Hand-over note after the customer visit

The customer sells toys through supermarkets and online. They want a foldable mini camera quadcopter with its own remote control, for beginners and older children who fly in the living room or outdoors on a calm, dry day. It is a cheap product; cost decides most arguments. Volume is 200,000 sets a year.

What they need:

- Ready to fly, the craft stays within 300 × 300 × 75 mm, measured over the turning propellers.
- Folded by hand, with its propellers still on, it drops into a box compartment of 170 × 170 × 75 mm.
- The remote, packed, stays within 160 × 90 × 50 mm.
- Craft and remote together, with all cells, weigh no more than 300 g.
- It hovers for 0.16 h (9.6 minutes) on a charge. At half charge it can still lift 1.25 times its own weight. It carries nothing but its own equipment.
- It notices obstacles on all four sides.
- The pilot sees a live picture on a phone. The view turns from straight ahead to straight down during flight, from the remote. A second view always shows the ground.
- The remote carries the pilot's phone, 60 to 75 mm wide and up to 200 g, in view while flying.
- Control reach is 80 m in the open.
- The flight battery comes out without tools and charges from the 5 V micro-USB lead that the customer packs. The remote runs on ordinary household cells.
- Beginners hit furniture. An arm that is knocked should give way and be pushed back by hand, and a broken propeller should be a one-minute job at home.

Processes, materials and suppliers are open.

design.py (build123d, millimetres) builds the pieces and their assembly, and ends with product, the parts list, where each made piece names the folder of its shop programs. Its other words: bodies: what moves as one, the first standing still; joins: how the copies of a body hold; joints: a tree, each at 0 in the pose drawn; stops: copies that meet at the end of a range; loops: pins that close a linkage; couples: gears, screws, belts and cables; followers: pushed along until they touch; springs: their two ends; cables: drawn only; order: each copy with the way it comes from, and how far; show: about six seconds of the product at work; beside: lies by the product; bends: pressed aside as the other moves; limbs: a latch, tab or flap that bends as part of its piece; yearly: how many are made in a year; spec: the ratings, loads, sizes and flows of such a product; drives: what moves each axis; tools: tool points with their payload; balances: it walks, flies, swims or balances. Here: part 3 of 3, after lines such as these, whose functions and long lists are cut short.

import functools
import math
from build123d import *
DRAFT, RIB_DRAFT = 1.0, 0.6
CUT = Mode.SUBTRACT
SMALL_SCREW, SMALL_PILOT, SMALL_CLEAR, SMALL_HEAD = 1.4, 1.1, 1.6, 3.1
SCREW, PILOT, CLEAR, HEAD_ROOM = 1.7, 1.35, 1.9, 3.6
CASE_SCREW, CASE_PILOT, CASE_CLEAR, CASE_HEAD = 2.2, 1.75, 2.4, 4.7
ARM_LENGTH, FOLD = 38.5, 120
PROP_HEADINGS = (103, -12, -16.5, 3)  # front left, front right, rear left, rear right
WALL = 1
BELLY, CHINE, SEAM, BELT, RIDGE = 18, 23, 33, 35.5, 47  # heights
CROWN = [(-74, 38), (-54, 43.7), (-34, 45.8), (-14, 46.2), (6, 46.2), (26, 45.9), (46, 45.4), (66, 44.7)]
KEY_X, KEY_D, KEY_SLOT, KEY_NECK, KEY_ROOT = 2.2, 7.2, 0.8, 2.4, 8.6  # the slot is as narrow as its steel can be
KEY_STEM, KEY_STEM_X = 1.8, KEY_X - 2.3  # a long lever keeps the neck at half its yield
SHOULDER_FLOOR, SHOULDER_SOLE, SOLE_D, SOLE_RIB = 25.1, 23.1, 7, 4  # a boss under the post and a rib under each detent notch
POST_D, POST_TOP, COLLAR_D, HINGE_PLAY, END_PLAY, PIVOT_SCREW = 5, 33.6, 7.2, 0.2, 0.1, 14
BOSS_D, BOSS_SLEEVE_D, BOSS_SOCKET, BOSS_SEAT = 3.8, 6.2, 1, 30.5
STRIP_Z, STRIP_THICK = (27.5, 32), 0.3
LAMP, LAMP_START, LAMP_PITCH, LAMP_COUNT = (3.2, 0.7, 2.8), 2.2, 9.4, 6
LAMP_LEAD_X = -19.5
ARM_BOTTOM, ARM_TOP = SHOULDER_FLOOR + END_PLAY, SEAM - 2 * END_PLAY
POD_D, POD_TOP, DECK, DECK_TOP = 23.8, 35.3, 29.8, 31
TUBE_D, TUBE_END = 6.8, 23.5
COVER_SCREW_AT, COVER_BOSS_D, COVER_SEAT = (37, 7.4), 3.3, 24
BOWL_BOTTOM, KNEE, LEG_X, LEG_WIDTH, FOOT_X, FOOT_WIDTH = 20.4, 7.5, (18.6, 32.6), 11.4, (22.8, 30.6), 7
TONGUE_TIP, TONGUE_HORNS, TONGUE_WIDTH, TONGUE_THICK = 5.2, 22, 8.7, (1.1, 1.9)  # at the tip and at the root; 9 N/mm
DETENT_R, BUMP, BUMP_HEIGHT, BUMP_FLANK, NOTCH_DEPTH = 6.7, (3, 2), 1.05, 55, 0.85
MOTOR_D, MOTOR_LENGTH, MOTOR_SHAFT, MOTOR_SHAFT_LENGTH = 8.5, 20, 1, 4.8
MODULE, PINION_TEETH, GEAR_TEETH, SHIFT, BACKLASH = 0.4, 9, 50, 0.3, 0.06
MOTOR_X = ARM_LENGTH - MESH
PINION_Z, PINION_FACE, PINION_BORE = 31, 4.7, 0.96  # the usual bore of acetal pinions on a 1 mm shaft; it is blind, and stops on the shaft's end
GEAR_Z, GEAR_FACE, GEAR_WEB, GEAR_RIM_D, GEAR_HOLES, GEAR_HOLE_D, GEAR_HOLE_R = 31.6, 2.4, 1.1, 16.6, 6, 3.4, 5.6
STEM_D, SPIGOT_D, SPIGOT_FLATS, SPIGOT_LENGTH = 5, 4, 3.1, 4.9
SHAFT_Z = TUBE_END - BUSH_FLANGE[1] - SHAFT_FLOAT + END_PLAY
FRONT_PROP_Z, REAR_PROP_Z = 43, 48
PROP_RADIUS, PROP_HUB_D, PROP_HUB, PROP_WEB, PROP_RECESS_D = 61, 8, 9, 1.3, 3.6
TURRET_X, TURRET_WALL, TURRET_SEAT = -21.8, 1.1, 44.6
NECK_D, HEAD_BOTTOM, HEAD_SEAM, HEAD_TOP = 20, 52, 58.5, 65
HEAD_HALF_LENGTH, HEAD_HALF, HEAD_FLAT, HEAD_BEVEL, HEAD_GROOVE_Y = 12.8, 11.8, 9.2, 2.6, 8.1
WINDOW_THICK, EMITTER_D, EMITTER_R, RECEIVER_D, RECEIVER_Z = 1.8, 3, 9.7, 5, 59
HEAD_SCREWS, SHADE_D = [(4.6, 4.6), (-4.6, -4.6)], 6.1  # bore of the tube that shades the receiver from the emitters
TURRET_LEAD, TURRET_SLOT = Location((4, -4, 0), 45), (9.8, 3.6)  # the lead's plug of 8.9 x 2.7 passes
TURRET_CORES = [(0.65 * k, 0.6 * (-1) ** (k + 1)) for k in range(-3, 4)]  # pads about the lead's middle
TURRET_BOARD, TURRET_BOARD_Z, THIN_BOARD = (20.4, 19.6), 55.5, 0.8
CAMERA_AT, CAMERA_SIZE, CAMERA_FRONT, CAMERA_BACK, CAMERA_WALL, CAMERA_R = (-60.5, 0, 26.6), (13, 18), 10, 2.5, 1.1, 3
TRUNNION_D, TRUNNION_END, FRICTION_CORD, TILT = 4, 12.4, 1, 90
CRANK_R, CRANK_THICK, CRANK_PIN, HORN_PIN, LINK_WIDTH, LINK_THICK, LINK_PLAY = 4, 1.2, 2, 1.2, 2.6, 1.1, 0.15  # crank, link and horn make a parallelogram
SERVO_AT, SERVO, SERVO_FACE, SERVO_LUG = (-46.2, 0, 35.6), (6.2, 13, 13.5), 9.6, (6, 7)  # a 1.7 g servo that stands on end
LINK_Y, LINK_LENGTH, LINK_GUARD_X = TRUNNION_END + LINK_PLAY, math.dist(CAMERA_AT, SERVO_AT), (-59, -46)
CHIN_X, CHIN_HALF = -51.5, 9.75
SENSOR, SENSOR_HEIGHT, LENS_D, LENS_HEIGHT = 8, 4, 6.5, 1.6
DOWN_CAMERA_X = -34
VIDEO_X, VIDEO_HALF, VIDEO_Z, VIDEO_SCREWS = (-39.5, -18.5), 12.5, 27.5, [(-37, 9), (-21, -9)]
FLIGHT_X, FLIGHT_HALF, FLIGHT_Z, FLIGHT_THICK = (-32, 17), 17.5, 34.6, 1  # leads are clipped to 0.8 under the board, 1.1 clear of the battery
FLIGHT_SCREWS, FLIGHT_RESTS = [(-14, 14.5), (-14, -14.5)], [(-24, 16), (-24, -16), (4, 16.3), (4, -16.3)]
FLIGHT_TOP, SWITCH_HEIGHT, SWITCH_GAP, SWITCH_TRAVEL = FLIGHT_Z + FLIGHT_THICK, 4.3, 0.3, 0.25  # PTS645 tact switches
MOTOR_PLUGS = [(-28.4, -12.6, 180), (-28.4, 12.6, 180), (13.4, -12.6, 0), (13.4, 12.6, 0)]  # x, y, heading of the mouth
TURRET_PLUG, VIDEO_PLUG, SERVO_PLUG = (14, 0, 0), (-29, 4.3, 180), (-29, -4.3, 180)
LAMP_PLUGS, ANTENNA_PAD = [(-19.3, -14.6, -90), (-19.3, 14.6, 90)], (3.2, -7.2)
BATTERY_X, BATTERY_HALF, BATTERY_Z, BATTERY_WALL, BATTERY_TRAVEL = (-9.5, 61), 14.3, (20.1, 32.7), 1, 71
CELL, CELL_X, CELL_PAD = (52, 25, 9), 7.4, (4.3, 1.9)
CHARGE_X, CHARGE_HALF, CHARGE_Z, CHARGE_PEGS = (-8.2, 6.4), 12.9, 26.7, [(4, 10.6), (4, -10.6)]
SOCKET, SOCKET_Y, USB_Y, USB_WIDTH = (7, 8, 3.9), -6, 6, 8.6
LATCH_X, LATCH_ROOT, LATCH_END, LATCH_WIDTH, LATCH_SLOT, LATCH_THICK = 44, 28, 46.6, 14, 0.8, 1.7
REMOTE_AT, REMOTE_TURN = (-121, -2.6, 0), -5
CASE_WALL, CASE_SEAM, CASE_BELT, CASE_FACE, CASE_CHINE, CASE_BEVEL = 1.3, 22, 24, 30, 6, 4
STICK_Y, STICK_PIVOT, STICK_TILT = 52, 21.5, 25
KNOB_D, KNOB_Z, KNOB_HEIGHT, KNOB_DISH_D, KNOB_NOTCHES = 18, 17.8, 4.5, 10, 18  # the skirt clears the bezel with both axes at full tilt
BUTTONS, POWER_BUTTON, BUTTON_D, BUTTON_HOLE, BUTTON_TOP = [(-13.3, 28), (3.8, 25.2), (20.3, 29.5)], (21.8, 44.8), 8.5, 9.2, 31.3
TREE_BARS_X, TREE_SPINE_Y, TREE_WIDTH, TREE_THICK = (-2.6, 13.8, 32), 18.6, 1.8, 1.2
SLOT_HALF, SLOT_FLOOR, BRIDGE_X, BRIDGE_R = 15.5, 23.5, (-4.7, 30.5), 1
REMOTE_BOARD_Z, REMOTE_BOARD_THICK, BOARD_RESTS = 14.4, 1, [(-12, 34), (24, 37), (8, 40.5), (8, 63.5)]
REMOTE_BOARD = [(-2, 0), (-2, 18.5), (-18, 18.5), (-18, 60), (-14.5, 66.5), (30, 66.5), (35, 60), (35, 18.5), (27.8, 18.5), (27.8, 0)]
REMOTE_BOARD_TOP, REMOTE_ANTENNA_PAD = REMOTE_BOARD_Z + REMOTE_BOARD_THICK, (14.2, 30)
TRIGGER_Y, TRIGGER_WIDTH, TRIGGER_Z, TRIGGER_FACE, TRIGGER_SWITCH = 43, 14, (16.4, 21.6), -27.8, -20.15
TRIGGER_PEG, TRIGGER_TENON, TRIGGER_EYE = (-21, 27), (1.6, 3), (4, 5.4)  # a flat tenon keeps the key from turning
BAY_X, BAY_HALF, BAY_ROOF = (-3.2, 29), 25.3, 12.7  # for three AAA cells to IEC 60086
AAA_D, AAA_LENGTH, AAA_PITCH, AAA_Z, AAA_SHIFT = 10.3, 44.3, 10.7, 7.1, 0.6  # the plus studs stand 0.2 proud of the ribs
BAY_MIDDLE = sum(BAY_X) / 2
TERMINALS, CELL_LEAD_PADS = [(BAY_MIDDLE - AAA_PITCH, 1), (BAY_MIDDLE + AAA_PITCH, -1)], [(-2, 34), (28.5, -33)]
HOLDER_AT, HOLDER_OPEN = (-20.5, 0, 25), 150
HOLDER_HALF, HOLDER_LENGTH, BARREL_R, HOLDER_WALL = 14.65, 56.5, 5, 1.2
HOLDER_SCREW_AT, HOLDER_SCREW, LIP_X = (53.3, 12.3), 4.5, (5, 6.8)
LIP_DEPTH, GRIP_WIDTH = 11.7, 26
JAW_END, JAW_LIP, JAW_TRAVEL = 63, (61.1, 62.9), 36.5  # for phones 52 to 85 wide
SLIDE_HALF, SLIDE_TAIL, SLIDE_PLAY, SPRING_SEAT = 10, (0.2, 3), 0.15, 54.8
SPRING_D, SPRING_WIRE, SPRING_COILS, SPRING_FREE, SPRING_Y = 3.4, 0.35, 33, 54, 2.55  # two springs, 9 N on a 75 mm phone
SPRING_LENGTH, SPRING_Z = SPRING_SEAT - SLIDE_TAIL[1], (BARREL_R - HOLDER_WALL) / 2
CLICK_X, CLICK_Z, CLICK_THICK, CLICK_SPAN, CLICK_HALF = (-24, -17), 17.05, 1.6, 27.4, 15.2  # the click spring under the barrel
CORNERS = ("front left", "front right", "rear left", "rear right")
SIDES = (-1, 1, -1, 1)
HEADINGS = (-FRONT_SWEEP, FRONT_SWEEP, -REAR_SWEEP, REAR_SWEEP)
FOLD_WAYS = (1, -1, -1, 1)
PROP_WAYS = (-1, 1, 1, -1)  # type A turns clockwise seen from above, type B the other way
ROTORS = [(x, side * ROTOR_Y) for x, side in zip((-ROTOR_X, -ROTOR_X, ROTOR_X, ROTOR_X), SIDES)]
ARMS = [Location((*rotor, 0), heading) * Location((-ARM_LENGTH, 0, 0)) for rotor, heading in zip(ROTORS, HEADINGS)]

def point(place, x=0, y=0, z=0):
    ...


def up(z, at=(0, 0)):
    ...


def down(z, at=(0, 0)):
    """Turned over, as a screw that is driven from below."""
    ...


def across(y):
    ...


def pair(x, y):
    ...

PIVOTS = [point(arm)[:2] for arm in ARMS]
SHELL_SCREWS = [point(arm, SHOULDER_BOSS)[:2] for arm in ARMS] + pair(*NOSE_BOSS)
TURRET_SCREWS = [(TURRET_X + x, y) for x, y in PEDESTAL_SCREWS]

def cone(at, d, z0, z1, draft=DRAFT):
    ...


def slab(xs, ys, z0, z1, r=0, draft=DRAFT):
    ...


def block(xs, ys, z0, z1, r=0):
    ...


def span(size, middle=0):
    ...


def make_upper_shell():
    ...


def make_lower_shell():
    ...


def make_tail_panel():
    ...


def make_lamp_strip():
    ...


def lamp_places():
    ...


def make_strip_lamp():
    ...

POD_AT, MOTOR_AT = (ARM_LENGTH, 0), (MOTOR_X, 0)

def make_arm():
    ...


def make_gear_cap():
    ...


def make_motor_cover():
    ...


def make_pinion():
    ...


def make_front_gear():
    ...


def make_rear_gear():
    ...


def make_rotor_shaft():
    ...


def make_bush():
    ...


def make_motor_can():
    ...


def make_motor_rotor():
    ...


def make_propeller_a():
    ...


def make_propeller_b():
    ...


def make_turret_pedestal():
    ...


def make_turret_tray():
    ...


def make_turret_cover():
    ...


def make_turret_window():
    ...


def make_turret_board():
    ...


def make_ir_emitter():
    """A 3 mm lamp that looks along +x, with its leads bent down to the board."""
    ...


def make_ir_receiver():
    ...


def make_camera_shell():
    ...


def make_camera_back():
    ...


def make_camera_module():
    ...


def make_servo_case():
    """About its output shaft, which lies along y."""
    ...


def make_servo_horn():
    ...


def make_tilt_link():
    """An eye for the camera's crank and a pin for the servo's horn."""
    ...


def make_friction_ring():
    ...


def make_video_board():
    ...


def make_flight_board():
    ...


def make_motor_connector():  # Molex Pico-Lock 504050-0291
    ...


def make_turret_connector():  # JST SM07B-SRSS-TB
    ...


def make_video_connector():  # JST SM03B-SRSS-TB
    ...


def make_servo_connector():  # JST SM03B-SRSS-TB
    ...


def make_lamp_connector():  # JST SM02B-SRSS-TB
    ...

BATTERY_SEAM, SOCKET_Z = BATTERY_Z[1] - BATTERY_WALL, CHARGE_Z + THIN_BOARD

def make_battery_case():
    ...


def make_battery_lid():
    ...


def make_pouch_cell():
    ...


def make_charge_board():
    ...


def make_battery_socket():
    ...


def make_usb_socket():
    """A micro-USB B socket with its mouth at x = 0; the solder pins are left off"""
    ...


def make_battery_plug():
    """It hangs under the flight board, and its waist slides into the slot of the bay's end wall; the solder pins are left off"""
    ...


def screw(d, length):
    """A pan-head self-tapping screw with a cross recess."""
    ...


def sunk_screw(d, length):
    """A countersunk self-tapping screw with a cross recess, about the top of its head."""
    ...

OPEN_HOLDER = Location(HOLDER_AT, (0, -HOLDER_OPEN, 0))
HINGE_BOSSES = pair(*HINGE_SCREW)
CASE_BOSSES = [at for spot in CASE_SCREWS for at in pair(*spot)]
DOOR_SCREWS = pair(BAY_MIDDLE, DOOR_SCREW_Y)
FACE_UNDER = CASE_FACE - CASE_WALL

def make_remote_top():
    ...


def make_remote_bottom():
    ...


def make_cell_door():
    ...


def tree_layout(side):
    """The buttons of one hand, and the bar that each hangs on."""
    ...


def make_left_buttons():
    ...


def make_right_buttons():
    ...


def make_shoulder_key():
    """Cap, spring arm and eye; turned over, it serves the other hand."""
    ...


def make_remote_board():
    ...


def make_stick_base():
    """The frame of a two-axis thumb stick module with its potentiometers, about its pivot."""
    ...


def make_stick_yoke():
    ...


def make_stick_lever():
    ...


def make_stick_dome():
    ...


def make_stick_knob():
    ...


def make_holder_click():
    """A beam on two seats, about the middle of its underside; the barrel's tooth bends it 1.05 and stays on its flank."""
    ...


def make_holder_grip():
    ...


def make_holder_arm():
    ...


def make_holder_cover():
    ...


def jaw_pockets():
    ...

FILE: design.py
def make_holder_jaw():
    low, top, start, slot = SLIDE_PLAY, BARREL_R - HOLDER_WALL - SLIDE_PLAY, HOLDER_LENGTH + 0.05, SPRING_D + 0.4
    plate, tail = low + HOLDER_WALL, span(2 * (HOLDER_HALF - HOLDER_WALL - 0.35))
    with BuildPart() as jaw:
        # The slide, with its edge ribs, the springs' slots and the tail that stops it
        add([block((SLIDE_TAIL[0], start + 1), span(2 * SLIDE_HALF), low, plate), block(SLIDE_TAIL, tail, low, plate)])
        ribs = [span(slot + 2.4 + 2 * SPRING_Y), *[(side * (SLIDE_HALF - 1.8), side * SLIDE_HALF) for side in (-1, 1)]]
        add([slab((SLIDE_TAIL[1] - 1, start + 1), ys, plate, top) for ys in ribs] + [slab((SLIDE_TAIL[1] - 1.4, SLIDE_TAIL[1]), tail, plate, top)])
        add([slab((SLIDE_TAIL[1], start + 0.5), span(slot, side * SPRING_Y), low, top, draft=-RIB_DRAFT) for side in (-1, 1)], mode=CUT)
        # The head with its lip, cored out from the back
        add([slab((start, JAW_END), span(2 * HOLDER_HALF + 1), low, z, 1) for z in (BARREL_R, -HOLDER_WALL)])
        add(slab(JAW_LIP, span(2 * HOLDER_HALF + 0.4), -HOLDER_WALL, -LIP_DEPTH, 0.6))
        add(jaw_pockets(), mode=CUT)
    return jaw.part


def make_holder_spring():
    with BuildPart() as spring:
        with BuildSketch():
            Circle(SPRING_D / 2)
            Circle(SPRING_D / 2 - SPRING_WIRE, mode=CUT)
        extrude(amount=SPRING_LENGTH)
    return spring.part


def make_aaa_cell():
    with BuildPart() as cell:
        add(cone((0, 0), AAA_D, 0, AAA_LENGTH - 1.2, 0))
        chamfer(cell.edges().filter_by(GeomType.CIRCLE), 0.4)
        add(cone((0, 0), 3.7, AAA_LENGTH - 1.2, AAA_LENGTH, 0))
    return cell.part


def cell_contact(poles):
    """A plate on the bay's end wall (y = 0) with a stud for each plus pole and a conical spring for each minus pole."""
    half = len(poles) * AAA_PITCH / 2 - 0.4
    with BuildPart() as contact:
        add(block((-half, half), (0, 0.3), AAA_Z - BAY_ROOF, BAY_ROOF - AAA_Z))
        add([block(span(0.8, side * (half - 0.4)), (0.3, 0.95), -2, 2) for side in (-1, 1)])
        for k, pole in enumerate(poles):
            base = Plane(((k - (len(poles) - 1) / 2) * AAA_PITCH, 0.3, 0), z_dir=(0, 1, 0))
            reach = BAY_HALF - AAA_LENGTH / 2 - 0.3
            if pole == "+":
                add(Solid.make_cone(2.5, 2, reach - AAA_SHIFT, base))
            else:
                add(Solid.make_cone(3.4, 2, reach + AAA_SHIFT + 0.3, base) - Solid.make_cone(2.9, 1.5, reach + AAA_SHIFT + 0.3, base))
    return contact.part


def make_cell_link():
    return cell_contact("+-")


def make_plus_terminal():
    return cell_contact("+")


def make_minus_terminal():
    return cell_contact("-")


# Places
GEAR_RATIO = GEAR_TEETH / PINION_TEETH
SPINS = [prop - heading for prop, heading in zip(PROP_HEADINGS, HEADINGS)]
SHAFTS = [arm * Location((*POD_AT, 0), spin) for arm, spin in zip(ARMS, SPINS)]
MOTORS = [arm * Location((*MOTOR_AT, 0), 180 / PINION_TEETH - spin * GEAR_RATIO) for arm, spin in zip(ARMS, SPINS)]
PROP_ZS = (FRONT_PROP_Z, FRONT_PROP_Z, REAR_PROP_Z, REAR_PROP_Z)
TURRET = Location((TURRET_X, 0, 0))
CAMERA = Location(CAMERA_AT, (0, -90, 0))
HORN_PIN_AT = (SERVO_AT[0], LINK_Y, SERVO_AT[2] - CRANK_R)
LINK = Plane((CAMERA_AT[0], LINK_Y, CAMERA_AT[2] - CRANK_R), x_dir=Vector(SERVO_AT) - Vector(CAMERA_AT), z_dir=(0, -1, 0)).location
STRIPS = [down(sum(STRIP_Z) / 2), up(sum(STRIP_Z) / 2)]
REMOTE = Location(REMOTE_AT, REMOTE_TURN)
STICKS = [REMOTE * up(STICK_PIVOT, at) for at in pair(0, STICK_Y)]
HOLDER = REMOTE * OPEN_HOLDER
GRIPS = [HOLDER * Location((x, 0, -HOLDER_WALL - 0.1), turn) * Rot(0, 90 + DRAFT, 0) for x, turn in ((LIP_X[1], 0), (JAW_LIP[0], 180))]
CELL_WAYS = (1, -1, 1)  # the way each cell's plus pole points along y
CELL_XS = (BAY_MIDDLE - AAA_PITCH, BAY_MIDDLE, BAY_MIDDLE + AAA_PITCH)
CONTACT = lambda x, side: REMOTE * Location((x, side * BAY_HALF, AAA_Z), 90 + 90 * side)
ON_FLIGHT_BOARD = lambda x, y, heading: Location((x, y, FLIGHT_TOP), heading)

if __name__ == "__main__":
    arm, gear_cap, motor_cover, motor_can, motor_rotor, pinion = make_arm(), make_gear_cap(), make_motor_cover(), make_motor_can(), make_motor_rotor(), make_pinion()
    front_gear, rear_gear, rotor_shaft, bush = make_front_gear(), make_rear_gear(), make_rotor_shaft(), make_bush()
    propeller_a, propeller_b, lamp_strip, strip_lamp = make_propeller_a(), make_propeller_b(), make_lamp_strip(), make_strip_lamp()
    turret_window, ir_emitter, camera_module, friction_ring = make_turret_window(), make_ir_emitter(), make_camera_module(), make_friction_ring()
    motor_connector, shoulder_key, aaa_cell, cell_link = make_motor_connector(), make_shoulder_key(), make_aaa_cell(), make_cell_link()

    stick_base, yoke, stick_lever, stick_dome, stick_knob = make_stick_base(), make_stick_yoke(), make_stick_lever(), make_stick_dome(), make_stick_knob()
    lamp_connector, holder_grip, pivot_screw = make_lamp_connector(), make_holder_grip(), screw(SCREW, PIVOT_SCREW)
    small_screw, holder_screw, short_screw = screw(SMALL_SCREW, 5), sunk_screw(SMALL_SCREW, HOLDER_SCREW), screw(SCREW, 5)
    shell_screw, long_screw, case_screw, holder_spring = screw(SCREW, 6), screw(SCREW, 10), screw(CASE_SCREW, 9.5), make_holder_spring()
    assembly = Compound(children=[
        Location() * make_lower_shell(),  # Lower shell-1
        Location() * make_upper_shell(),  # Upper shell-1
        Location() * make_tail_panel(),  # Tail panel-1
        *[down(BOSS_SEAT, at) * shell_screw for at in SHELL_SCREWS],  # Shell screw
        *[down(SHOULDER_SOLE, at) * pivot_screw for at in PIVOTS],  # Pivot screw
        *[place * lamp_strip for place in STRIPS],  # Lamp strip
        *[place * lamp * strip_lamp for place in STRIPS for lamp in lamp_places()],  # Strip lamp
        *[place * arm for place in ARMS],  # Arm
        *[place * gear_cap for place in ARMS],  # Gear cap
        *[place * motor_cover for place in ARMS],  # Motor cover
        *[place * down(COVER_SEAT, at) * small_screw for place in ARMS for at in pair(*COVER_SCREW_AT)],  # Cover screw
        *[place * seat * bush for place in ARMS for seat in (up(DECK_TOP, POD_AT), down(TUBE_END, POD_AT))],  # Bush
        *[place * up(DECK, MOTOR_AT) * motor_can for place in ARMS],  # Motor can
        *[place * up(DECK) * motor_rotor for place in MOTORS],  # Motor rotor
        *[place * up(PINION_Z) * pinion for place in MOTORS],  # Pinion
        *[place * up(SHAFT_Z) * rotor_shaft for place in SHAFTS],  # Rotor shaft
        *[place * up(GEAR_Z) * front_gear for place in SHAFTS[:2]],  # Front gear
        *[place * up(GEAR_Z) * rear_gear for place in SHAFTS[2:]],  # Rear gear
        *[SHAFTS[k] * up(PROP_ZS[k]) * propeller_a for k in (0, 3)],  # Propeller A
        *[SHAFTS[k] * up(PROP_ZS[k]) * propeller_b for k in (1, 2)],  # Propeller B
        *[place * up(z + SPIGOT_LENGTH + PROP_WEB) * small_screw for place, z in zip(SHAFTS, PROP_ZS)],  # Propeller screw
        TURRET * make_turret_pedestal(),  # Turret pedestal-1
        TURRET * make_turret_tray(),  # Turret tray-1
        TURRET * make_turret_cover(),  # Turret cover-1
        *[TURRET * Location((way * HEAD_HALF_LENGTH, 0, HEAD_SEAM), (0, 90 * way, 0)) * turret_window for way in (-1, 1)],  # Turret window
        TURRET * up(TURRET_BOARD_Z) * make_turret_board(),  # Turret board-1
        *[TURRET * Rot(0, 0, 90 * k) * Location((EMITTER_R, 0, HEAD_SEAM)) * ir_emitter for k in range(4)],  # IR emitter
        TURRET * up(RECEIVER_Z) * make_ir_receiver(),  # IR receiver-1
        *[TURRET * down(HEAD_BOTTOM - TURRET_WALL, at) * long_screw for at in HEAD_SCREWS],  # Head screw
        *[down(TURRET_SEAT - WALL, at) * short_screw for at in TURRET_SCREWS],  # Turret screw
        CAMERA * make_camera_shell(),  # Camera shell-1
        CAMERA * make_camera_back(),  # Camera back-1
        CAMERA * up(CAMERA_FRONT - CAMERA_WALL) * camera_module,  # Camera module-1
        down(BELLY + WALL, (DOWN_CAMERA_X, 0)) * camera_module,  # Camera module-2
        Location(SERVO_AT) * make_servo_case(),  # Servo case-1
        Location(SERVO_AT) * make_servo_horn(),  # Servo horn-1
        LINK * make_tilt_link(),  # Tilt link-1
        up(VIDEO_Z) * make_video_board(),  # Video board-1
        up(FLIGHT_Z) * make_flight_board(),  # Flight board-1
        *[ON_FLIGHT_BOARD(*at) * motor_connector for at in MOTOR_PLUGS],  # Motor connector
        ON_FLIGHT_BOARD(*TURRET_PLUG) * make_turret_connector(),  # Turret connector-1
        ON_FLIGHT_BOARD(*VIDEO_PLUG) * make_video_connector(),  # Video connector-1
        ON_FLIGHT_BOARD(*SERVO_PLUG) * make_servo_connector(),  # Servo connector-1
        *[ON_FLIGHT_BOARD(*at) * lamp_connector for at in LAMP_PLUGS],  # Lamp connector
        *[up(z, at) * short_screw for z, spots in ((FLIGHT_TOP, FLIGHT_SCREWS), (VIDEO_Z + THIN_BOARD, VIDEO_SCREWS)) for at in spots],  # Board screw
        up(SOCKET_Z, (BATTERY_X[0], SOCKET_Y)) * make_battery_plug(),  # Battery plug-1
        Location() * make_battery_case(),  # Battery case-1
        Location() * make_battery_lid(),  # Battery lid-1
        up(BATTERY_Z[0] + BATTERY_WALL, (CELL_X, 0)) * make_pouch_cell(),  # Pouch cell-1
        up(CHARGE_Z) * make_charge_board(),  # Charge board-1
        up(SOCKET_Z, (BATTERY_X[0], SOCKET_Y)) * make_battery_socket(),  # Battery socket-1
        up(SOCKET_Z, (BATTERY_X[0], USB_Y)) * make_usb_socket(),  # USB socket-1
        REMOTE * make_remote_bottom(),  # Remote bottom-1
        REMOTE * make_remote_top(),  # Remote top-1
        REMOTE * make_left_buttons(),  # Left buttons-1
        REMOTE * make_right_buttons(),  # Right buttons-1
        *[REMOTE * place(sum(TRIGGER_Z) / 2) * shoulder_key for place in (down, up)],  # Shoulder key
        REMOTE * up(REMOTE_BOARD_Z) * make_remote_board(),  # Remote board-1
        *[place * stick_base for place in STICKS],  # Stick base
        *[place * yoke for place in STICKS],  # Stick yoke
        *[place * stick_lever for place in STICKS],  # Stick lever
        *[place * stick_dome for place in STICKS],  # Stick dome
        *[place * up(KNOB_Z) * stick_knob for place in STICKS],  # Stick knob
        *[REMOTE * down(REMOTE_BOARD_Z - CASE_WALL, at) * case_screw for at in CASE_BOSSES + HINGE_BOSSES],  # Case screw
        *[CONTACT(BAY_MIDDLE + side * AAA_PITCH / 2, side) * Rot(0, 90 - 90 * side, 0) * cell_link for side in (-1, 1)],  # Cell link
        CONTACT(*TERMINALS[0]) * make_plus_terminal(),  # Plus terminal-1
        CONTACT(*TERMINALS[1]) * make_minus_terminal(),  # Minus terminal-1
        *[REMOTE * Location((x, way * (AAA_SHIFT - AAA_LENGTH / 2), AAA_Z), (-90 * way, 0, 0)) * aaa_cell for x, way in zip(CELL_XS, CELL_WAYS)],  # AAA cell
        REMOTE * make_cell_door(),  # Cell door-1
        *[REMOTE * down(1.7, at) * shell_screw for at in DOOR_SCREWS],  # Door screw
        HOLDER * make_holder_arm(),  # Holder arm-1
        HOLDER * make_holder_cover(),  # Holder cover-1
        HOLDER * make_holder_jaw(),  # Holder jaw-1
        *[HOLDER * Location((*at, SPRING_Z), (0, 90, 0)) * holder_spring for at in pair(SLIDE_TAIL[1], SPRING_Y)],  # Holder spring
        *[HOLDER * down(-HOLDER_WALL, at) * holder_screw for at in pair(*HOLDER_SCREW_AT)],  # Holder screw
        *[HOLDER * across(side * (HOLDER_HALF + SLOT_HALF - 0.08) / 2) * friction_ring for side in (-1, 1)],  # Hinge ring
        *[place * holder_grip for place in GRIPS],  # Holder grip
        REMOTE * up(CLICK_Z, (sum(CLICK_X) / 2, 0)) * make_holder_click(),  # Holder click-1
    ])

ORANGE, BLACK, GREY = "#f26a2e plastic", "#1d1d1f plastic", "#55565a plastic"


def made(name, material, finish, **more):
    return {name: {"folder": name.lower().replace(" ", "_"), "material": material, "finish": finish, **more}}


def bought(name, sold_as, material, finish, grams, **more):
    return {name: {"bought": sold_as, "material": material, "finish": finish, "grams": grams, **more}}


def tapping(name, d, length):
    return {name: {"bought": f"TAPPING {d}x{length}"}}


MOTOR = "coreless brushed motor 8520, 3.7 V 7 W, 55000 rpm free, 1 mm shaft"
STRIP = "flexible LED strip 3.7 V 0.2 W, 6 white lamps with resistors, self-adhesive"
TILT_SERVO = "micro servo 1.7 g, 3.7 V 0.2 A, stall 7 mN m, 0.1 s per 60 deg, with horn"
STICK = "thumb stick module, two 10k potentiometers, spring centred"
PIECES = {
    **made("Upper shell", "ABS", ORANGE), **made("Lower shell", "ABS", BLACK), **made("Tail panel", "ABS", BLACK),
    **made("Arm", "ABS", BLACK), **made("Gear cap", "ABS", BLACK), **made("Motor cover", "ABS", BLACK),
    **made("Pinion", "acetal (POM)", "white plastic"), **made("Front gear", "PA6", BLACK), **made("Rear gear", "PA6", BLACK),
    **made("Rotor shaft", "stainless steel 304", "stainless steel"),
    **made("Propeller A", "PP", "#29292b plastic"), **made("Propeller B", "PP", "#29292b plastic"),
    **made("Turret pedestal", "ABS", BLACK), **made("Turret tray", "ABS", "#2b2b2d plastic"), **made("Turret cover", "ABS", "#2b2b2d plastic"),
    **made("Turret window", "PC", "#2e0c0e plastic"),
    **made("Camera shell", "ABS", BLACK), **made("Camera back", "ABS", BLACK, set=True), **made("Tilt link", "acetal (POM)", "white plastic"),
    **made("Battery case", "ABS", BLACK), **made("Battery lid", "ABS", BLACK, set=True),
    **made("Flight board", "FR4", "green plastic"), **made("Turret board", "FR4", "black plastic"),
    **made("Charge board", "FR4", "green plastic"), **made("Remote board", "FR4", "green plastic"),
    **made("Remote top", "ABS", GREY, set=True), **made("Remote bottom", "ABS", "#2c2c2f plastic"), **made("Cell door", "ABS", "#2c2c2f plastic"),
    **made("Left buttons", "ABS", GREY), **made("Right buttons", "ABS", GREY), **made("Shoulder key", "ABS", GREY),
    **made("Stick dome", "ABS", "#111113 plastic"), **made("Stick knob", "ABS", "#353537 plastic"),
    **made("Holder arm", "ABS", BLACK), **made("Holder cover", "ABS", BLACK), **made("Holder jaw", "ABS", BLACK),
    **made("Holder spring", "spring steel", "steel"), **made("Holder click", "acetal (POM)", BLACK, flexible=True), **made("Holder grip", "rubber NBR", "black rubber"),
    **bought("Motor can", MOTOR, "steel", "nickel", 4.3), **bought("Motor rotor", MOTOR, "steel", "steel", 0.9),
    **bought("Bush", "flanged brass bush 2 x 4 x 3, knurled outside", "brass", "brass", 0.25),
    **bought("Lamp strip", STRIP, "PET", BLACK, 0.15, flexible=True), **bought("Strip lamp", STRIP, "PC", "white plastic", 0.01),
    **bought("IR emitter", "infrared LED 3 mm 940 nm 1.3 V 50 mA", "PC", "#20202c plastic", 0.12),
    **bought("IR receiver", "38 kHz infrared receiver in a 5 mm dome, 3 V 1 mA", "PC", "#0c0c10 plastic", 0.3),
    **bought("Camera module", "camera module 8 x 8 mm, 2.8 V 0.15 W, with flat cable", "PC", "#101014 plastic", 0.6),
    **bought("Video board", "Wi-Fi video module for two cameras, 3.7 V 1.2 W", "FR4", "#1c3f78 plastic", 2.4),
    **bought("Servo case", TILT_SERVO, "PC", BLACK, 1.6), **bought("Servo horn", TILT_SERVO, "acetal (POM)", "white plastic", 0.1),
    **bought("Hinge ring", "ORING 4x1", "rubber NBR", "black rubber", 0.02),
    **bought("Motor connector", "Molex Pico-Lock 1.5 mm 2-pin side-entry header with plug, 3 A", "PA6", BLACK, 0.15),
    **bought("Turret connector", "JST SH 7-pin side-entry header with plug, 1 A", "PA6", "white plastic", 0.15),
    **bought("Video connector", "JST SH 3-pin side-entry header with plug, 1 A", "PA6", "white plastic", 0.1),
    **bought("Servo connector", "JST SH 3-pin side-entry header with plug, 1 A", "PA6", "white plastic", 0.1),
    **bought("Lamp connector", "JST SH 2-pin side-entry header with plug, 1 A", "PA6", "white plastic", 0.07),
    **bought("Battery plug", "2-blade battery plug for boards, 15 A", "PA6", "white plastic", 0.5),
    **bought("Battery socket", "2-pole blade socket for boards, 15 A", "PA6", "white plastic", 0.4),
    **bought("USB socket", "micro-USB B socket for boards, 5 V 1 A", "steel", "nickel", 0.3),
    **bought("Pouch cell", "lithium polymer pouch cell 902552, 3.7 V 900 mAh 20 C", "aluminium", "aluminium", 21),
    **bought("Stick base", STICK, "steel", "zinc steel", 2.8), **bought("Stick yoke", STICK, "acetal (POM)", "white plastic", 0.3), **bought("Stick lever", STICK, "acetal (POM)", "white plastic", 0.4),
    **bought("Cell link", "AAA battery contact, stud and coil spring", "spring steel", "nickel", 0.6, flexible=True),
    **bought("Plus terminal", "AAA battery contact, stud with solder tag", "spring steel", "nickel", 0.3, flexible=True),
    **bought("Minus terminal", "AAA battery contact, coil spring with solder tag", "spring steel", "nickel", 0.4, flexible=True),
    "AAA cell": {"bought": "CELL AAA", "grams": 11},
    **tapping("Shell screw", SCREW, 6), **tapping("Pivot screw", SCREW, PIVOT_SCREW), **tapping("Door screw", SCREW, 6), **tapping("Head screw", SCREW, 10),
    **tapping("Turret screw", SCREW, 5), **tapping("Board screw", SCREW, 5), **tapping("Case screw", CASE_SCREW, 9.5),
    **tapping("Cover screw", SMALL_SCREW, 5), **tapping("Propeller screw", SMALL_SCREW, 5),
    **bought("Holder screw", f"countersunk self-tapping screw {SMALL_SCREW} x {HOLDER_SCREW}, cross recess", "steel", "zinc steel", 0.06,
             threads=[{"male": True, "d": SMALL_SCREW, "pitch": -0.45, "from": [0, 0, -SMALL_SCREW / 2], "to": [0, 0, -HOLDER_SCREW]}]),
}

UP, DOWN, ALONG, ACROSS = [0, 0, 1], [0, 0, -1], [1, 0, 0], [0, 1, 0]
GEARS = ("Front gear-1", "Front gear-2", "Rear gear-1", "Rear gear-2")
PROPS = ("Propeller A-1", "Propeller B-1", "Propeller B-2", "Propeller A-2")
HANDS = ("left", "right")


def copies(name, first, last=None):
    """Name-1 to Name-first, or Name-first to Name-last."""
    return [f"{name}-{k}" for k in (range(first, last + 1) if last else range(1, first + 1))]


def way(place, x=0, y=0, z=0):
    return [round(b - a, 4) for a, b in zip(point(place), point(place, x, y, z))]


def put(what, side=None, travel=30):
    return {"put": [what] if isinstance(what, str) else what, **({"from": side, "travel": travel} if side else {})}


def key_range(lever):
    """A key swings until it has crossed its gap and bottomed its switch."""
    return [0, round(math.degrees(math.atan((SWITCH_GAP + SWITCH_TRAVEL) / lever)), 1)]


def lead(d, colour, *stations):
    return {"d": d, "finish": f"{colour} plastic", "through": [list(station) for station in stations]}


def station(body, place, at, heading):
    return [body, point(place, *at), way(place, *heading)]


BODIES, JOINS, JOINTS, STOPS, COUPLES, DRIVES, LIMBS, FOLLOWERS, CABLES, ORDER = {"craft": ["Lower shell-1"]}, [], [], [], [], [], [], [], [], []
WORLD = Location()

# Arms: fold, detent, rotor and motor
for k, corner in enumerate(CORNERS):
    n, place, fold = k + 1, ARMS[k], FOLD_WAYS[k]
    arm_copy, cap, cover, can, rotor, small_wheel, shaft = (f"{name}-{n}" for name in ("Arm", "Gear cap", "Motor cover", "Motor can", "Motor rotor", "Pinion", "Rotor shaft"))
    bushes, cover_screws = copies("Bush", 2 * n - 1, 2 * n), copies("Cover screw", 2 * n - 1, 2 * n)
    BODIES[f"{corner} arm"] = [arm_copy, cap, can, cover, *bushes, *cover_screws]
    BODIES[f"{corner} propeller"] = [GEARS[k], shaft, PROPS[k], f"Propeller screw-{n}"]
    BODIES[f"{corner} armature"] = [rotor, small_wheel]
    JOINS += [[bush_copy, arm_copy, "press"] for bush_copy in bushes] + [[can, arm_copy, "press"], [small_wheel, rotor, "press"], [shaft, GEARS[k], "press"], [cap, arm_copy, "glue"]]
    # Before an arm is folded, its propeller is turned along it and the neighbour's is turned aside
    neighbour = (k + 2) % 4
    after = {f"{corner} rotor": round(-SPINS[k] % 180, 1), f"{CORNERS[neighbour]} rotor": round((90 - PROP_HEADINGS[neighbour]) % 180, 1)}
    JOINTS += [
        {"name": f"{corner} fold", "type": "hinge", "on": "craft", "moves": f"{corner} arm", "at": point(place, 0, 0, ARM_BOTTOM), "axis": [0, 0, fold], "range": [0, FOLD], "after": after,
         "holds_by": [cover, "Lower shell-1"]},
        {"name": f"{corner} rotor", "type": "hinge", "on": f"{corner} arm", "moves": f"{corner} propeller", "at": point(place, *POD_AT, DECK), "axis": UP},
        {"name": f"{corner} motor", "type": "hinge", "on": f"{corner} arm", "moves": f"{corner} armature", "at": point(place, *MOTOR_AT, DECK), "axis": UP}]
    STOPS += [{"joint": f"{corner} fold", "at": end, "between": [arm_copy, "Lower shell-1"]} for end in (0, FOLD)]
    COUPLES.append({"follows": f"{corner} motor", "drive": f"{corner} rotor", "ratio": -GEAR_RATIO, "between": [small_wheel, GEARS[k]]})
    # Through 5.56 to 1 at 88 %. Hover: 5,700 rpm, 3.5 mN m, 1.3 A, 0.35 N. Full throttle behind 40 milliohm of cell, protection and plug and 50 in each branch:
    # 6,700 rpm, 1.7 A and 1.4 times the weight at half charge; 7,100 rpm, 5.4 mN m, 1.9 A and 1.6 times on a fresh cell. Peak: 2.4 A while speeding up
    DRIVES.append({"joint": f"{corner} rotor", "by": [can, rotor], "rated": 0.004, "peak": 0.007, "speed": 42600})
    root, half = LEG_X[0] - 0.1, TONGUE_WIDTH / 2 + 0.1
    LIMBS.append({"name": f"{corner} detent", "of": cover, "box": [[TONGUE_TIP - 0.2, -half, ARM_BOTTOM - BUMP_HEIGHT - 0.1], [root, half, ARM_BOTTOM + TONGUE_THICK[1] + 0.1]],
                  "at": point(place, root, 0, ARM_BOTTOM + TONGUE_THICK[1] / 2), "axis": way(place, 0, 1), "range": [0, 5]})
    FOLLOWERS.append({"joint": f"{corner} detent", "between": [f"{corner} detent", "Lower shell-1"], "toward": -1})
    ORDER += [
        {"group": f"{corner} motor", "steps": [put([can, rotor]), put(small_wheel, UP, 6)]},
        {"group": f"{corner} arm", "steps": [
            put(arm_copy), put(bushes[0], UP, 12), put(bushes[1], DOWN, 6), put(GEARS[k], UP, 8), put(shaft, DOWN, 22),
            put(f"@{corner} motor", DOWN, 15), put(cap, UP, 22), put(cover, DOWN, 20), put(cover_screws, DOWN, 12)]}]

# Electrics
# Craft rail: pouch cell 3.7 V, 4.6 A in hover, 8.3 A at full throttle, through two 1.6 mm leads, the charge board's protection (it opens at 15 A, 12 at the least) and the 15 A blade plug under the flight board.
#   Each motor (1.9 A, 2.4 peak): one MOSFET with flywheel diode and a 20 milliohm shunt on the flight board, a 3 A plug, two leads through shoulder, hub, arm and leg.
#   The four motor plugs have one pin-out: plus (red or white) on pin 1, the switched lead (blue or black) on pin 2. Red and blue motors turn one way, white and black ones the other.
#   The controller reads the sum of the shunts: it holds the four to 9 A, and stops them within 0.2 s when a blocked rotor draws more than its throttle calls for.
#   Lamp strips (50 mA each): one MOSFET, a plug each. Video board (0.35 A) and tilt servo (0.2 A): a high-side switch, a 3-core lead and plug each; a flat cable to each camera.
#   3.0 V rail from the flight board's regulator, 0.1 A: controller, inertial sensor, barometer, radio with wire antenna.
#   Turret: a 7-core lead, long enough to be plugged in with the top lifted 50 mm; four controller pins pulse the emitters at 38 kHz and 17 mA, one feeds the receiver and one reads it.
#   The two white leads are 30 mm wire antennas and end free. Charging, with the battery drawn out: 0.5 A.
#   Stop: the power key and the radio's stop command make the controller shut all four MOSFETs, whose gates are pulled low. Off: the key also cuts lamps, video, servo and turret, and the chips sleep at 20 uA in all.
# Remote rail: three AAA cells, 4.5 V, 60 mA, two leads to its board; 3.0 V for controller, radio, keys, lamp and buzzer. A controller pin feeds the sticks, so that off it draws 5 uA.
for k, corner in enumerate(CORNERS):
    place, fold, side, (plug_x, plug_y, heading), limb = ARMS[k], FOLD_WAYS[k], SIDES[k], MOTOR_PLUGS[k], f"{corner} arm"
    mouth = ON_FLIGHT_BOARD(plug_x, plug_y, heading)
    for s, colour in zip((-0.55, 0.55), ("white", "black") if PROP_WAYS[k] < 0 else ("red", "blue")):
        can_end, riser, y, z = DECK - MOTOR_LENGTH, LEG_X[0] + 2.2, -fold * s, 34.9 + s
        run = [station(limb, place, (MOTOR_X, y, can_end), DOWN), station(limb, place, (MOTOR_X - 3, y, can_end - 2.9), (-1, 0, 0)), station(limb, place, (riser, y, can_end), UP),
               station(limb, place, (riser, y, ARM_BOTTOM + 0.5), UP), station(limb, place, (riser - 3, y, 28.7), (-1, 0, 0)), station(limb, place, (11, y - fold * 2.2, 28.7), (-1, 0, 0)),
               station(limb, place, (5.6 - s, 0, ARM_TOP - 0.5), (-0.3, fold * 0.65, 0.7)), station("craft", place, (0, fold * 5.2, z), (-1, 0, 0)), station("craft", place, (-18, fold * 5.5, z), (-1, 0, 0))]
        run.append(station("craft", WORLD, (-36.4 - s * side, side * 17, 37.4), (-0.3, -side, 0.1)) if k < 2 else station("craft", WORLD, (28, side * 14.5, 36.6 + s), (-1, -side * 0.35, 0.1)))
        CABLES.append(lead(1, colour, *run, station("craft", mouth, (4.65, math.copysign(0.75, s), 1), (-1, 0, 0))))


def into_plug(at, pin):
    """The end of a core in a plug of 1 mm pitch."""
    return station("craft", ON_FLIGHT_BOARD(*at), (3.75, pin, 1.45), (-1, 0, 0))


for s, colour in ((-1, "red"), (1, "black")):
    CABLES.append(lead(1.6, colour, station("battery", WORLD, (CELL_X, -CELL_PAD[1] * s, CHARGE_Z - 4.8), (-1, 0, 0)), station("battery", WORLD, (CELL_PAD[0], -CELL_PAD[1] * s, CHARGE_Z), UP)))
    for side, plug in zip((-1, 1), LAMP_PLUGS):
        CABLES.append(lead(0.5, colour, station("craft", WORLD, (LAMP_LEAD_X + 0.35 * s, side * 27.2, STRIP_Z[1] - 0.4), (0, -side, 0)),
                           station("craft", WORLD, (LAMP_LEAD_X - 5, side * (23.4 - 0.3 * s), SEAM + 0.6), (-0.4, 0, 1)), station("craft", WORLD, (LAMP_LEAD_X - 3.5, side * (22.4 + 0.3 * s), 37), ALONG),
                           into_plug(plug, s / 2)))
for pin, colour in zip((-1, 0, 1), ("red", "black", "yellow")):
    CABLES.append(lead(0.7, colour, *[station("craft", WORLD, (x, VIDEO_PLUG[1] - pin, z), UP) for x, z in ((DOWN_CAMERA_X - 0.5, VIDEO_Z + THIN_BOARD), (DOWN_CAMERA_X - 2.5, 34.2))], into_plug(VIDEO_PLUG, pin)))
    CABLES.append(lead(0.5, colour, station("craft", WORLD, (SERVO_AT[0] + SERVO[0] / 2, -2 - 0.55 * pin, 31.5), ALONG), into_plug(SERVO_PLUG, pin)))
for pin, ((x, y), colour) in enumerate(zip(TURRET_CORES, ("black", "white", "green", "blue", "yellow", "orange", "red")), -3):
    s = 0.65 * pin
    CABLES.append(lead(0.6, colour, *[station("craft", TURRET * TURRET_LEAD, (x, y, z), DOWN) for z in (TURRET_BOARD_Z, TURRET_SEAT - WALL)],
                       station("craft", WORLD, (-14 + s, 2, 40.4), (0.3, 1, 0)), station("craft", WORLD, (-6, 8 - s, 41), ALONG), station("craft", WORLD, (21, 9 - s, 41), ALONG),
                       station("craft", WORLD, (27 - s, 4.5, 39), (0, -1, -0.3)), into_plug(TURRET_PLUG, pin)))
CABLES += [
    lead(0.15, "orange", station("camera", CAMERA, (0, 0, CAMERA_FRONT - CAMERA_WALL - SENSOR_HEIGHT), DOWN), station("camera", CAMERA, (0, 0, -CAMERA_BACK - CAMERA_WALL), DOWN),
         station("craft", WORLD, (CHIN_X - 1, 0, SEAM + 1), ALONG), station("craft", WORLD, (CHIN_X + 1.2, 0, CAMERA_AT[2]), DOWN), station("craft", WORLD, (SERVO_AT[0], 0, CHINE), ALONG),
         station("craft", WORLD, (VIDEO_X[0] + 0.25, 0, VIDEO_Z + 1.4), ALONG)),
    lead(0.15, "orange", station("craft", WORLD, (DOWN_CAMERA_X, -SENSOR / 2, BELLY + WALL + SENSOR_HEIGHT - 0.3), (0, -1, 0)), station("craft", WORLD, (DOWN_CAMERA_X, -VIDEO_HALF - 4, VIDEO_Z - 1.5), UP),
         station("craft", WORLD, (DOWN_CAMERA_X, 0.25 - VIDEO_HALF, VIDEO_Z + 1.4), ACROSS)),
    lead(0.8, "white", station("craft", WORLD, (*ANTENNA_PAD, FLIGHT_TOP), UP), station("craft", WORLD, (ANTENNA_PAD[0] + 4, ANTENNA_PAD[1], FLIGHT_TOP + 4), ALONG),
         station("craft", WORLD, (ANTENNA_PAD[0] + 27, ANTENNA_PAD[1], FLIGHT_TOP + 4), ALONG)),
    lead(0.8, "white", station("craft", REMOTE, (*REMOTE_ANTENNA_PAD, REMOTE_BOARD_TOP), UP), station("craft", REMOTE, (REMOTE_ANTENNA_PAD[0], REMOTE_ANTENNA_PAD[1] - 4, REMOTE_BOARD_TOP + 4), (0, -1, 0)),
         station("craft", REMOTE, (REMOTE_ANTENNA_PAD[0], REMOTE_ANTENNA_PAD[1] - 29, REMOTE_BOARD_TOP + 4), (0, -1, 0))),
    *[lead(0.8, colour, station("craft", REMOTE, (x, side * BAY_HALF, BAY_ROOF - 2), (0, side, 0)), station("craft", REMOTE, (x, side * (BAY_HALF + 2), BAY_ROOF - 2), (0, side, 0)),
           station("craft", REMOTE, (*pad, REMOTE_BOARD_Z), UP)) for (x, side), pad, colour in zip(TERMINALS, CELL_LEAD_PADS, ("red", "black"))]]

# Camera and battery
BODIES["camera"] = ["Camera shell-1", "Camera back-1", "Camera module-1"]
BODIES.update({"link": ["Tilt link-1"], "horn": ["Servo horn-1"]})
BODIES["battery"] = ["Battery case-1", "Battery lid-1", "Pouch cell-1", "Charge board-1", "Battery socket-1", "USB socket-1"]
JOINTS += [
    {"name": "camera tilt", "type": "hinge", "on": "craft", "moves": "camera", "at": CAMERA_AT, "axis": [0, -1, 0], "range": [0, TILT]},
    {"name": "tilt link", "type": "hinge", "on": "camera", "moves": "link", "at": point(LINK), "axis": [0, -1, 0]},
    {"name": "tilt servo", "type": "hinge", "on": "craft", "moves": "horn", "at": SERVO_AT, "axis": [0, -1, 0]},
    {"name": "battery slide", "type": "slide", "on": "craft", "moves": "battery", "at": [BATTERY_X[0], 0, BATTERY_Z[0]], "axis": ALONG, "range": [0, BATTERY_TRAVEL], "comes_out": True,
     "holds_by": ["Battery case-1", "Lower shell-1"]}]
DRIVES.append({"joint": "camera tilt", "by": ["Servo case-1", "Servo horn-1"], "rated": 0.0025, "peak": 0.007, "speed": 600})
STOPS += [{"joint": "camera tilt", "at": 0, "between": ["Camera shell-1", "Upper shell-1"]}, {"joint": "camera tilt", "at": TILT, "between": ["Camera shell-1", "Lower shell-1"]},
          {"joint": "battery slide", "at": 0, "between": ["Battery socket-1", "Battery plug-1"]}]
LIMBS += [
    {"name": "power key", "of": "Upper shell-1", "box": [[KEY_X - KEY_D / 2 - 0.1, -KEY_D / 2 - 0.1, FLIGHT_TOP], [KEY_ROOT - 0.1, KEY_D / 2 + 0.1, RIDGE]],
     "at": [KEY_ROOT - 0.1, 0, CROWN[4][1] - WALL / 2], "axis": [0, -1, 0], "range": key_range(KEY_ROOT - KEY_STEM_X)},
    {"name": "battery latch", "of": "Lower shell-1", "box": [[LATCH_ROOT, -LATCH_WIDTH / 2 - 0.2, BELLY - 0.1], [LATCH_END + 0.2, LATCH_WIDTH / 2 + 0.2, BATTERY_Z[0]]],
     "at": [LATCH_ROOT, 0, BELLY + LATCH_THICK / 2], "axis": ACROSS, "range": [0, 4]}]
FOLLOWERS.append({"joint": "battery latch", "between": ["battery latch", "Battery case-1"], "toward": -1})
CONNECTORS = [*copies("Motor connector", 4), *copies("Lamp connector", 2), "Turret connector-1", "Video connector-1", "Servo connector-1"]
OPTICS = [*copies("IR emitter", 4), "IR receiver-1"]
JOINS += [
    ["Tail panel-1", "Upper shell-1", "glue"], *[[window, "Turret cover-1", "glue"] for window in copies("Turret window", 2)], *[[strip, "Lower shell-1", "glue"] for strip in copies("Lamp strip", 2)],
    *[[lamp, f"Lamp strip-{k // LAMP_COUNT + 1}", "solder"] for k, lamp in enumerate(copies("Strip lamp", 2 * LAMP_COUNT))],
    *[[part, "Turret board-1", "solder"] for part in OPTICS], *[[part, "Flight board-1", "solder"] for part in [*CONNECTORS, "Battery plug-1"]],
    # The camera's back and the battery's lid are welded by ultrasound, and drawn with their energy directors melted
    ["Camera back-1", "Camera shell-1", "weld"], ["Camera module-1", "Camera shell-1", "glue"], ["Camera module-2", "Lower shell-1", "glue"],
    ["Battery lid-1", "Battery case-1", "weld"], ["Pouch cell-1", "Battery case-1", "glue"], ["Battery socket-1", "Charge board-1", "solder"], ["USB socket-1", "Charge board-1", "solder"]]  # the cell is stuck down with tape

ORDER += [
    {"group": "turret board", "steps": [put("Turret board-1"), put(OPTICS, UP, 5)]},
    {"group": "turret", "steps": [put("Turret pedestal-1"), put("Turret tray-1", UP, 5), put("@turret board", UP, 8), put("Turret cover-1", UP, 14), put(copies("Head screw", 2), DOWN, 20),
                                  put("Turret window-1", [-1, 0, 0], 8), put("Turret window-2", ALONG, 8)]},
    {"group": "top", "steps": [put("Upper shell-1"), put("Tail panel-1", UP, 8), put("@turret", UP, 6), put(copies("Turret screw", 2), DOWN, 25)]},
    {"group": "camera", "steps": [put("Camera shell-1"), put("Camera module-1", ALONG, 16), put("Camera back-1", ALONG, 5), put("Tilt link-1", ACROSS, 4),
                                  put(["Servo case-1", "Servo horn-1"], [0, -1, 0], 24)]},
    {"group": "flight board", "steps": [put("Flight board-1"), put(CONNECTORS, UP, 5), put("Battery plug-1", DOWN, 5)]},
    {"group": "charge board", "steps": [put("Charge board-1"), put(["Battery socket-1", "USB socket-1"], UP, 5)]},
    {"group": "battery", "steps": [put("Battery case-1"), put("Pouch cell-1", UP, 14), put("@charge board", UP, 8), put("Battery lid-1", UP, 8)]},
    *[{"group": f"{hand} lamps", "steps": [put([f"Lamp strip-{n}", *copies("Strip lamp", LAMP_COUNT * (n - 1) + 1, LAMP_COUNT * n)])]} for n, hand in enumerate(HANDS, 1)],
    put("Lower shell-1"), put("@left lamps", [0, -1, 0], 30), put("@right lamps", ACROSS, 30), put("Camera module-2", UP, 20), put("Video board-1", UP, 10), put(copies("Board screw", 3, 4), UP, 15),
    put("@camera", UP, 16), put("@flight board", UP, 10), put(copies("Board screw", 2), UP, 12),
    *[put(f"@{corner} arm", UP, 36) for corner in CORNERS], put("@top", UP, 30), put(copies("Shell screw", 6) + copies("Pivot screw", 4), DOWN, 25),
    put(list(PROPS), UP, 30), put(copies("Propeller screw", 4), UP, 20), put("@battery", ALONG, BATTERY_TRAVEL + 5)]

HOLDER_PARTS = ["Holder arm-1", "Holder cover-1", *copies("Holder spring", 2), *copies("Holder screw", 2), *copies("Hinge ring", 2), "Holder grip-1"]
CONTACTS = [*copies("Cell link", 2), "Plus terminal-1", "Minus terminal-1"]
BODIES.update({"holder": HOLDER_PARTS, "jaw": ["Holder jaw-1", "Holder grip-2"]})
JOINS += [["Holder grip-1", "Holder cover-1", "glue"], ["Holder grip-2", "Holder jaw-1", "glue"]]
for n, (hand, place) in enumerate(zip(HANDS, STICKS), 1):
    BODIES[f"{hand} stick"] = [f"Stick lever-{n}", f"Stick dome-{n}", f"Stick knob-{n}"]
    BODIES[f"{hand} yoke"] = [f"Stick yoke-{n}"]
    JOINTS += [{"name": f"{hand} stick {name}", "type": "hinge", "on": on, "moves": f"{hand} {moves}", "at": point(place), "axis": way(place, *axis), "range": [-STICK_TILT, STICK_TILT],
                "holds_by": [f"Stick {part}-{n}" for part in parts]}
               for name, on, moves, axis, parts in (("fore", "craft", "yoke", ACROSS, ("yoke", "base")), ("side", f"{hand} yoke", "stick", ALONG, ("lever", "yoke")))]
    for k, ((x, y), bar) in enumerate(zip(*tree_layout(2 * n - 3)), 1):
        root, r = bar - TREE_WIDTH / 2, BUTTON_D / 2 + 0.1
        LIMBS.append({"name": f"{hand} button {k}", "of": f"{hand.title()} buttons-1", "box": [[x - r, y - r, REMOTE_BOARD_TOP], [root - 0.05, y + r, BUTTON_TOP + 0.1]],
                      "at": point(REMOTE, root - 0.05, y, FACE_UNDER - TREE_THICK / 2), "axis": way(REMOTE, 0, -1), "range": key_range(root - x)})
    side, root = 2 * n - 3, TRIGGER_PEG[1] + TRIGGER_EYE[1] / 2 + 0.3
    LIMBS.append({"name": f"{hand} shoulder key", "of": f"Shoulder key-{n}", "box": [[TRIGGER_FACE - 1, root, -3], [REMOTE_BOARD[2][0], TRIGGER_Y + TRIGGER_WIDTH, 3]],
                  "at": point(REMOTE, TRIGGER_PEG[0] - 1.3, side * root, sum(TRIGGER_Z) / 2), "axis": [0, 0, -side], "range": key_range(TRIGGER_Y - root)})
    JOINS += [[f"Stick base-{n}", "Remote board-1", "solder"], [f"Stick dome-{n}", f"Stick lever-{n}", "press"], [f"Stick knob-{n}", f"Stick dome-{n}", "glue"],
              ["Remote top-1", f"{hand.title()} buttons-1", "stake"], [f"Shoulder key-{n}", "Remote bottom-1", "press"]]
JOINTS += [
    {"name": "holder hinge", "type": "hinge", "on": "craft", "moves": "holder", "at": point(HOLDER), "axis": way(REMOTE, 0, 1), "range": [0, HOLDER_OPEN], "after": {"front left rotor": 70},
     "holds_by": ["Holder click-1", "Holder arm-1"]},
    {"name": "jaw slide", "type": "slide", "on": "holder", "moves": "jaw", "at": point(HOLDER, HOLDER_LENGTH), "axis": way(HOLDER, 1), "range": [0, JAW_TRAVEL]}]
STOPS += [{"joint": "holder hinge", "at": 0, "between": ["Holder arm-1", "Remote bottom-1"]}, {"joint": "holder hinge", "at": HOLDER_OPEN, "between": ["Holder cover-1", "Remote top-1"]},
          *[{"joint": "jaw slide", "at": end, "between": ["Holder jaw-1", "Holder arm-1"]} for end in (0, JAW_TRAVEL)]]
ORDER += [
    {"group": "holder", "steps": [put("Holder arm-1"), put("Holder jaw-1", way(HOLDER, 0, 0, -1), 10), put(copies("Holder spring", 2), way(HOLDER, 0, 0, -1), 10), put("Holder cover-1", way(HOLDER, 0, 0, -1), 14),
                                  put(copies("Holder screw", 2), way(HOLDER, 0, 0, -1), 12), put("Hinge ring-1", way(HOLDER, 0, -1), 6), put("Hinge ring-2", way(HOLDER, 0, 1), 6),
                                  put(copies("Holder grip", 2), way(HOLDER, 0, 0, -1), 12)]},
    {"group": "remote face", "steps": [put("Remote top-1"), put(["Left buttons-1", "Right buttons-1"], DOWN, 18)]},
    {"group": "remote board", "steps": [put("Remote board-1"), *[put([f"Stick {part}-{n}" for part in ("base", "yoke", "lever")], UP, 5) for n in (1, 2)], put(copies("Stick dome", 2), UP, 12)]},
    {"group": "remote", "steps": [put("Remote bottom-1"), put(CONTACTS, DOWN, 15), put("@remote board", UP, 12), put(copies("Shoulder key", 2), UP, 10), put("Holder click-1", UP, 10), put("@holder", UP, 10),
                                  put("@remote face", UP, 60), put(copies("Case screw", 6), DOWN, 25), put(copies("Stick knob", 2), UP, 8), put(copies("AAA cell", 3), DOWN, 15), put("Cell door-1", DOWN, 6), put(copies("Door screw", 2), DOWN, 10)]},
    put("@remote", [-1, 0, 0], 60)]

PARKED = (-30, 30, -5, 5)  # headings of the blades on the folded craft


def folded(angle):
    """All arms at one fold angle, with the blades held at their parked headings."""
    blades = {f"{corner} rotor": (park - heading + 90) % 180 - 90 - fold * angle for corner, park, heading, fold in zip(CORNERS, PARKED, PROP_HEADINGS, FOLD_WAYS)}
    return {**{f"{corner} fold": angle for corner in CORNERS}, **blades}


def spun(turns):
    return {f"{corner} rotor": 360 * turns * spin for corner, spin in zip(CORNERS, PROP_WAYS)}


product = {
    "name": "Folding camera quadcopter with remote",
    "yearly": 200000,
    "pieces": PIECES,
    "bodies": BODIES,
    "joins": JOINS,
    "joints": JOINTS,
    "stops": STOPS,
    "loops": [{"between": ["link", "horn"], "at": HORN_PIN_AT, "axis": ACROSS}],
    "couples": COUPLES,
    "drives": DRIVES,
    "limbs": LIMBS,
    "followers": FOLLOWERS,
    "bends": [["Holder click-1", "Holder arm-1"]],
    "springs": [{"copy": spring, "from": ["jaw", point(HOLDER, SLIDE_TAIL[1], y, SPRING_Z)], "to": ["holder", point(HOLDER, SPRING_SEAT, y, SPRING_Z)]}
                for spring, y in zip(copies("Holder spring", 2), (-SPRING_Y, SPRING_Y))],
    "cables": CABLES,
    "order": ORDER,
    "beside": ["Remote bottom-1"],
    "balances": True,
    "tools": [{"on": "Camera shell-1", "at": point(CAMERA, 0, 0, CAMERA_FRONT), "payload_kg": 0}],
    "show": [{"move": folded(0), "seconds": 0.4}, {"move": folded(FOLD), "seconds": 1.2}, {"move": folded(0), "seconds": 1.2},
             {"move": {**spun(1), "left stick fore": -STICK_TILT}, "light": True, "seconds": 0.6, "steady": True},
             {"move": {**spun(5), "camera tilt": TILT, "right stick fore": -STICK_TILT, "jaw slide": JAW_TRAVEL}, "seconds": 1.4, "steady": True},
             {"move": {**spun(8), "camera tilt": 0, "right stick fore": 0, "right stick side": STICK_TILT, "jaw slide": 0}, "seconds": 1.05, "steady": True},
             {"move": {**spun(9), "right stick side": 0, "left stick fore": 0}, "seconds": 0.5, "steady": True}],
    # Loads: each rotor's full thrust on a fresh cell, at its hub, and a 200 g phone in the holder
    "spec": {"grams": 266, "volts": 3.7, "watts": 17, "run_hours": 0.16,
             "loads": [*[{"on": prop, "newtons": 0.6, "way": UP, "at": [*rotor, z + PROP_HUB]} for prop, rotor, z in zip(PROPS, ROTORS, PROP_ZS)],
                       {"on": "Holder cover-1", "newtons": 2, "way": DOWN, "at": point(HOLDER, 46, 0, -HOLDER_WALL)}]},
}
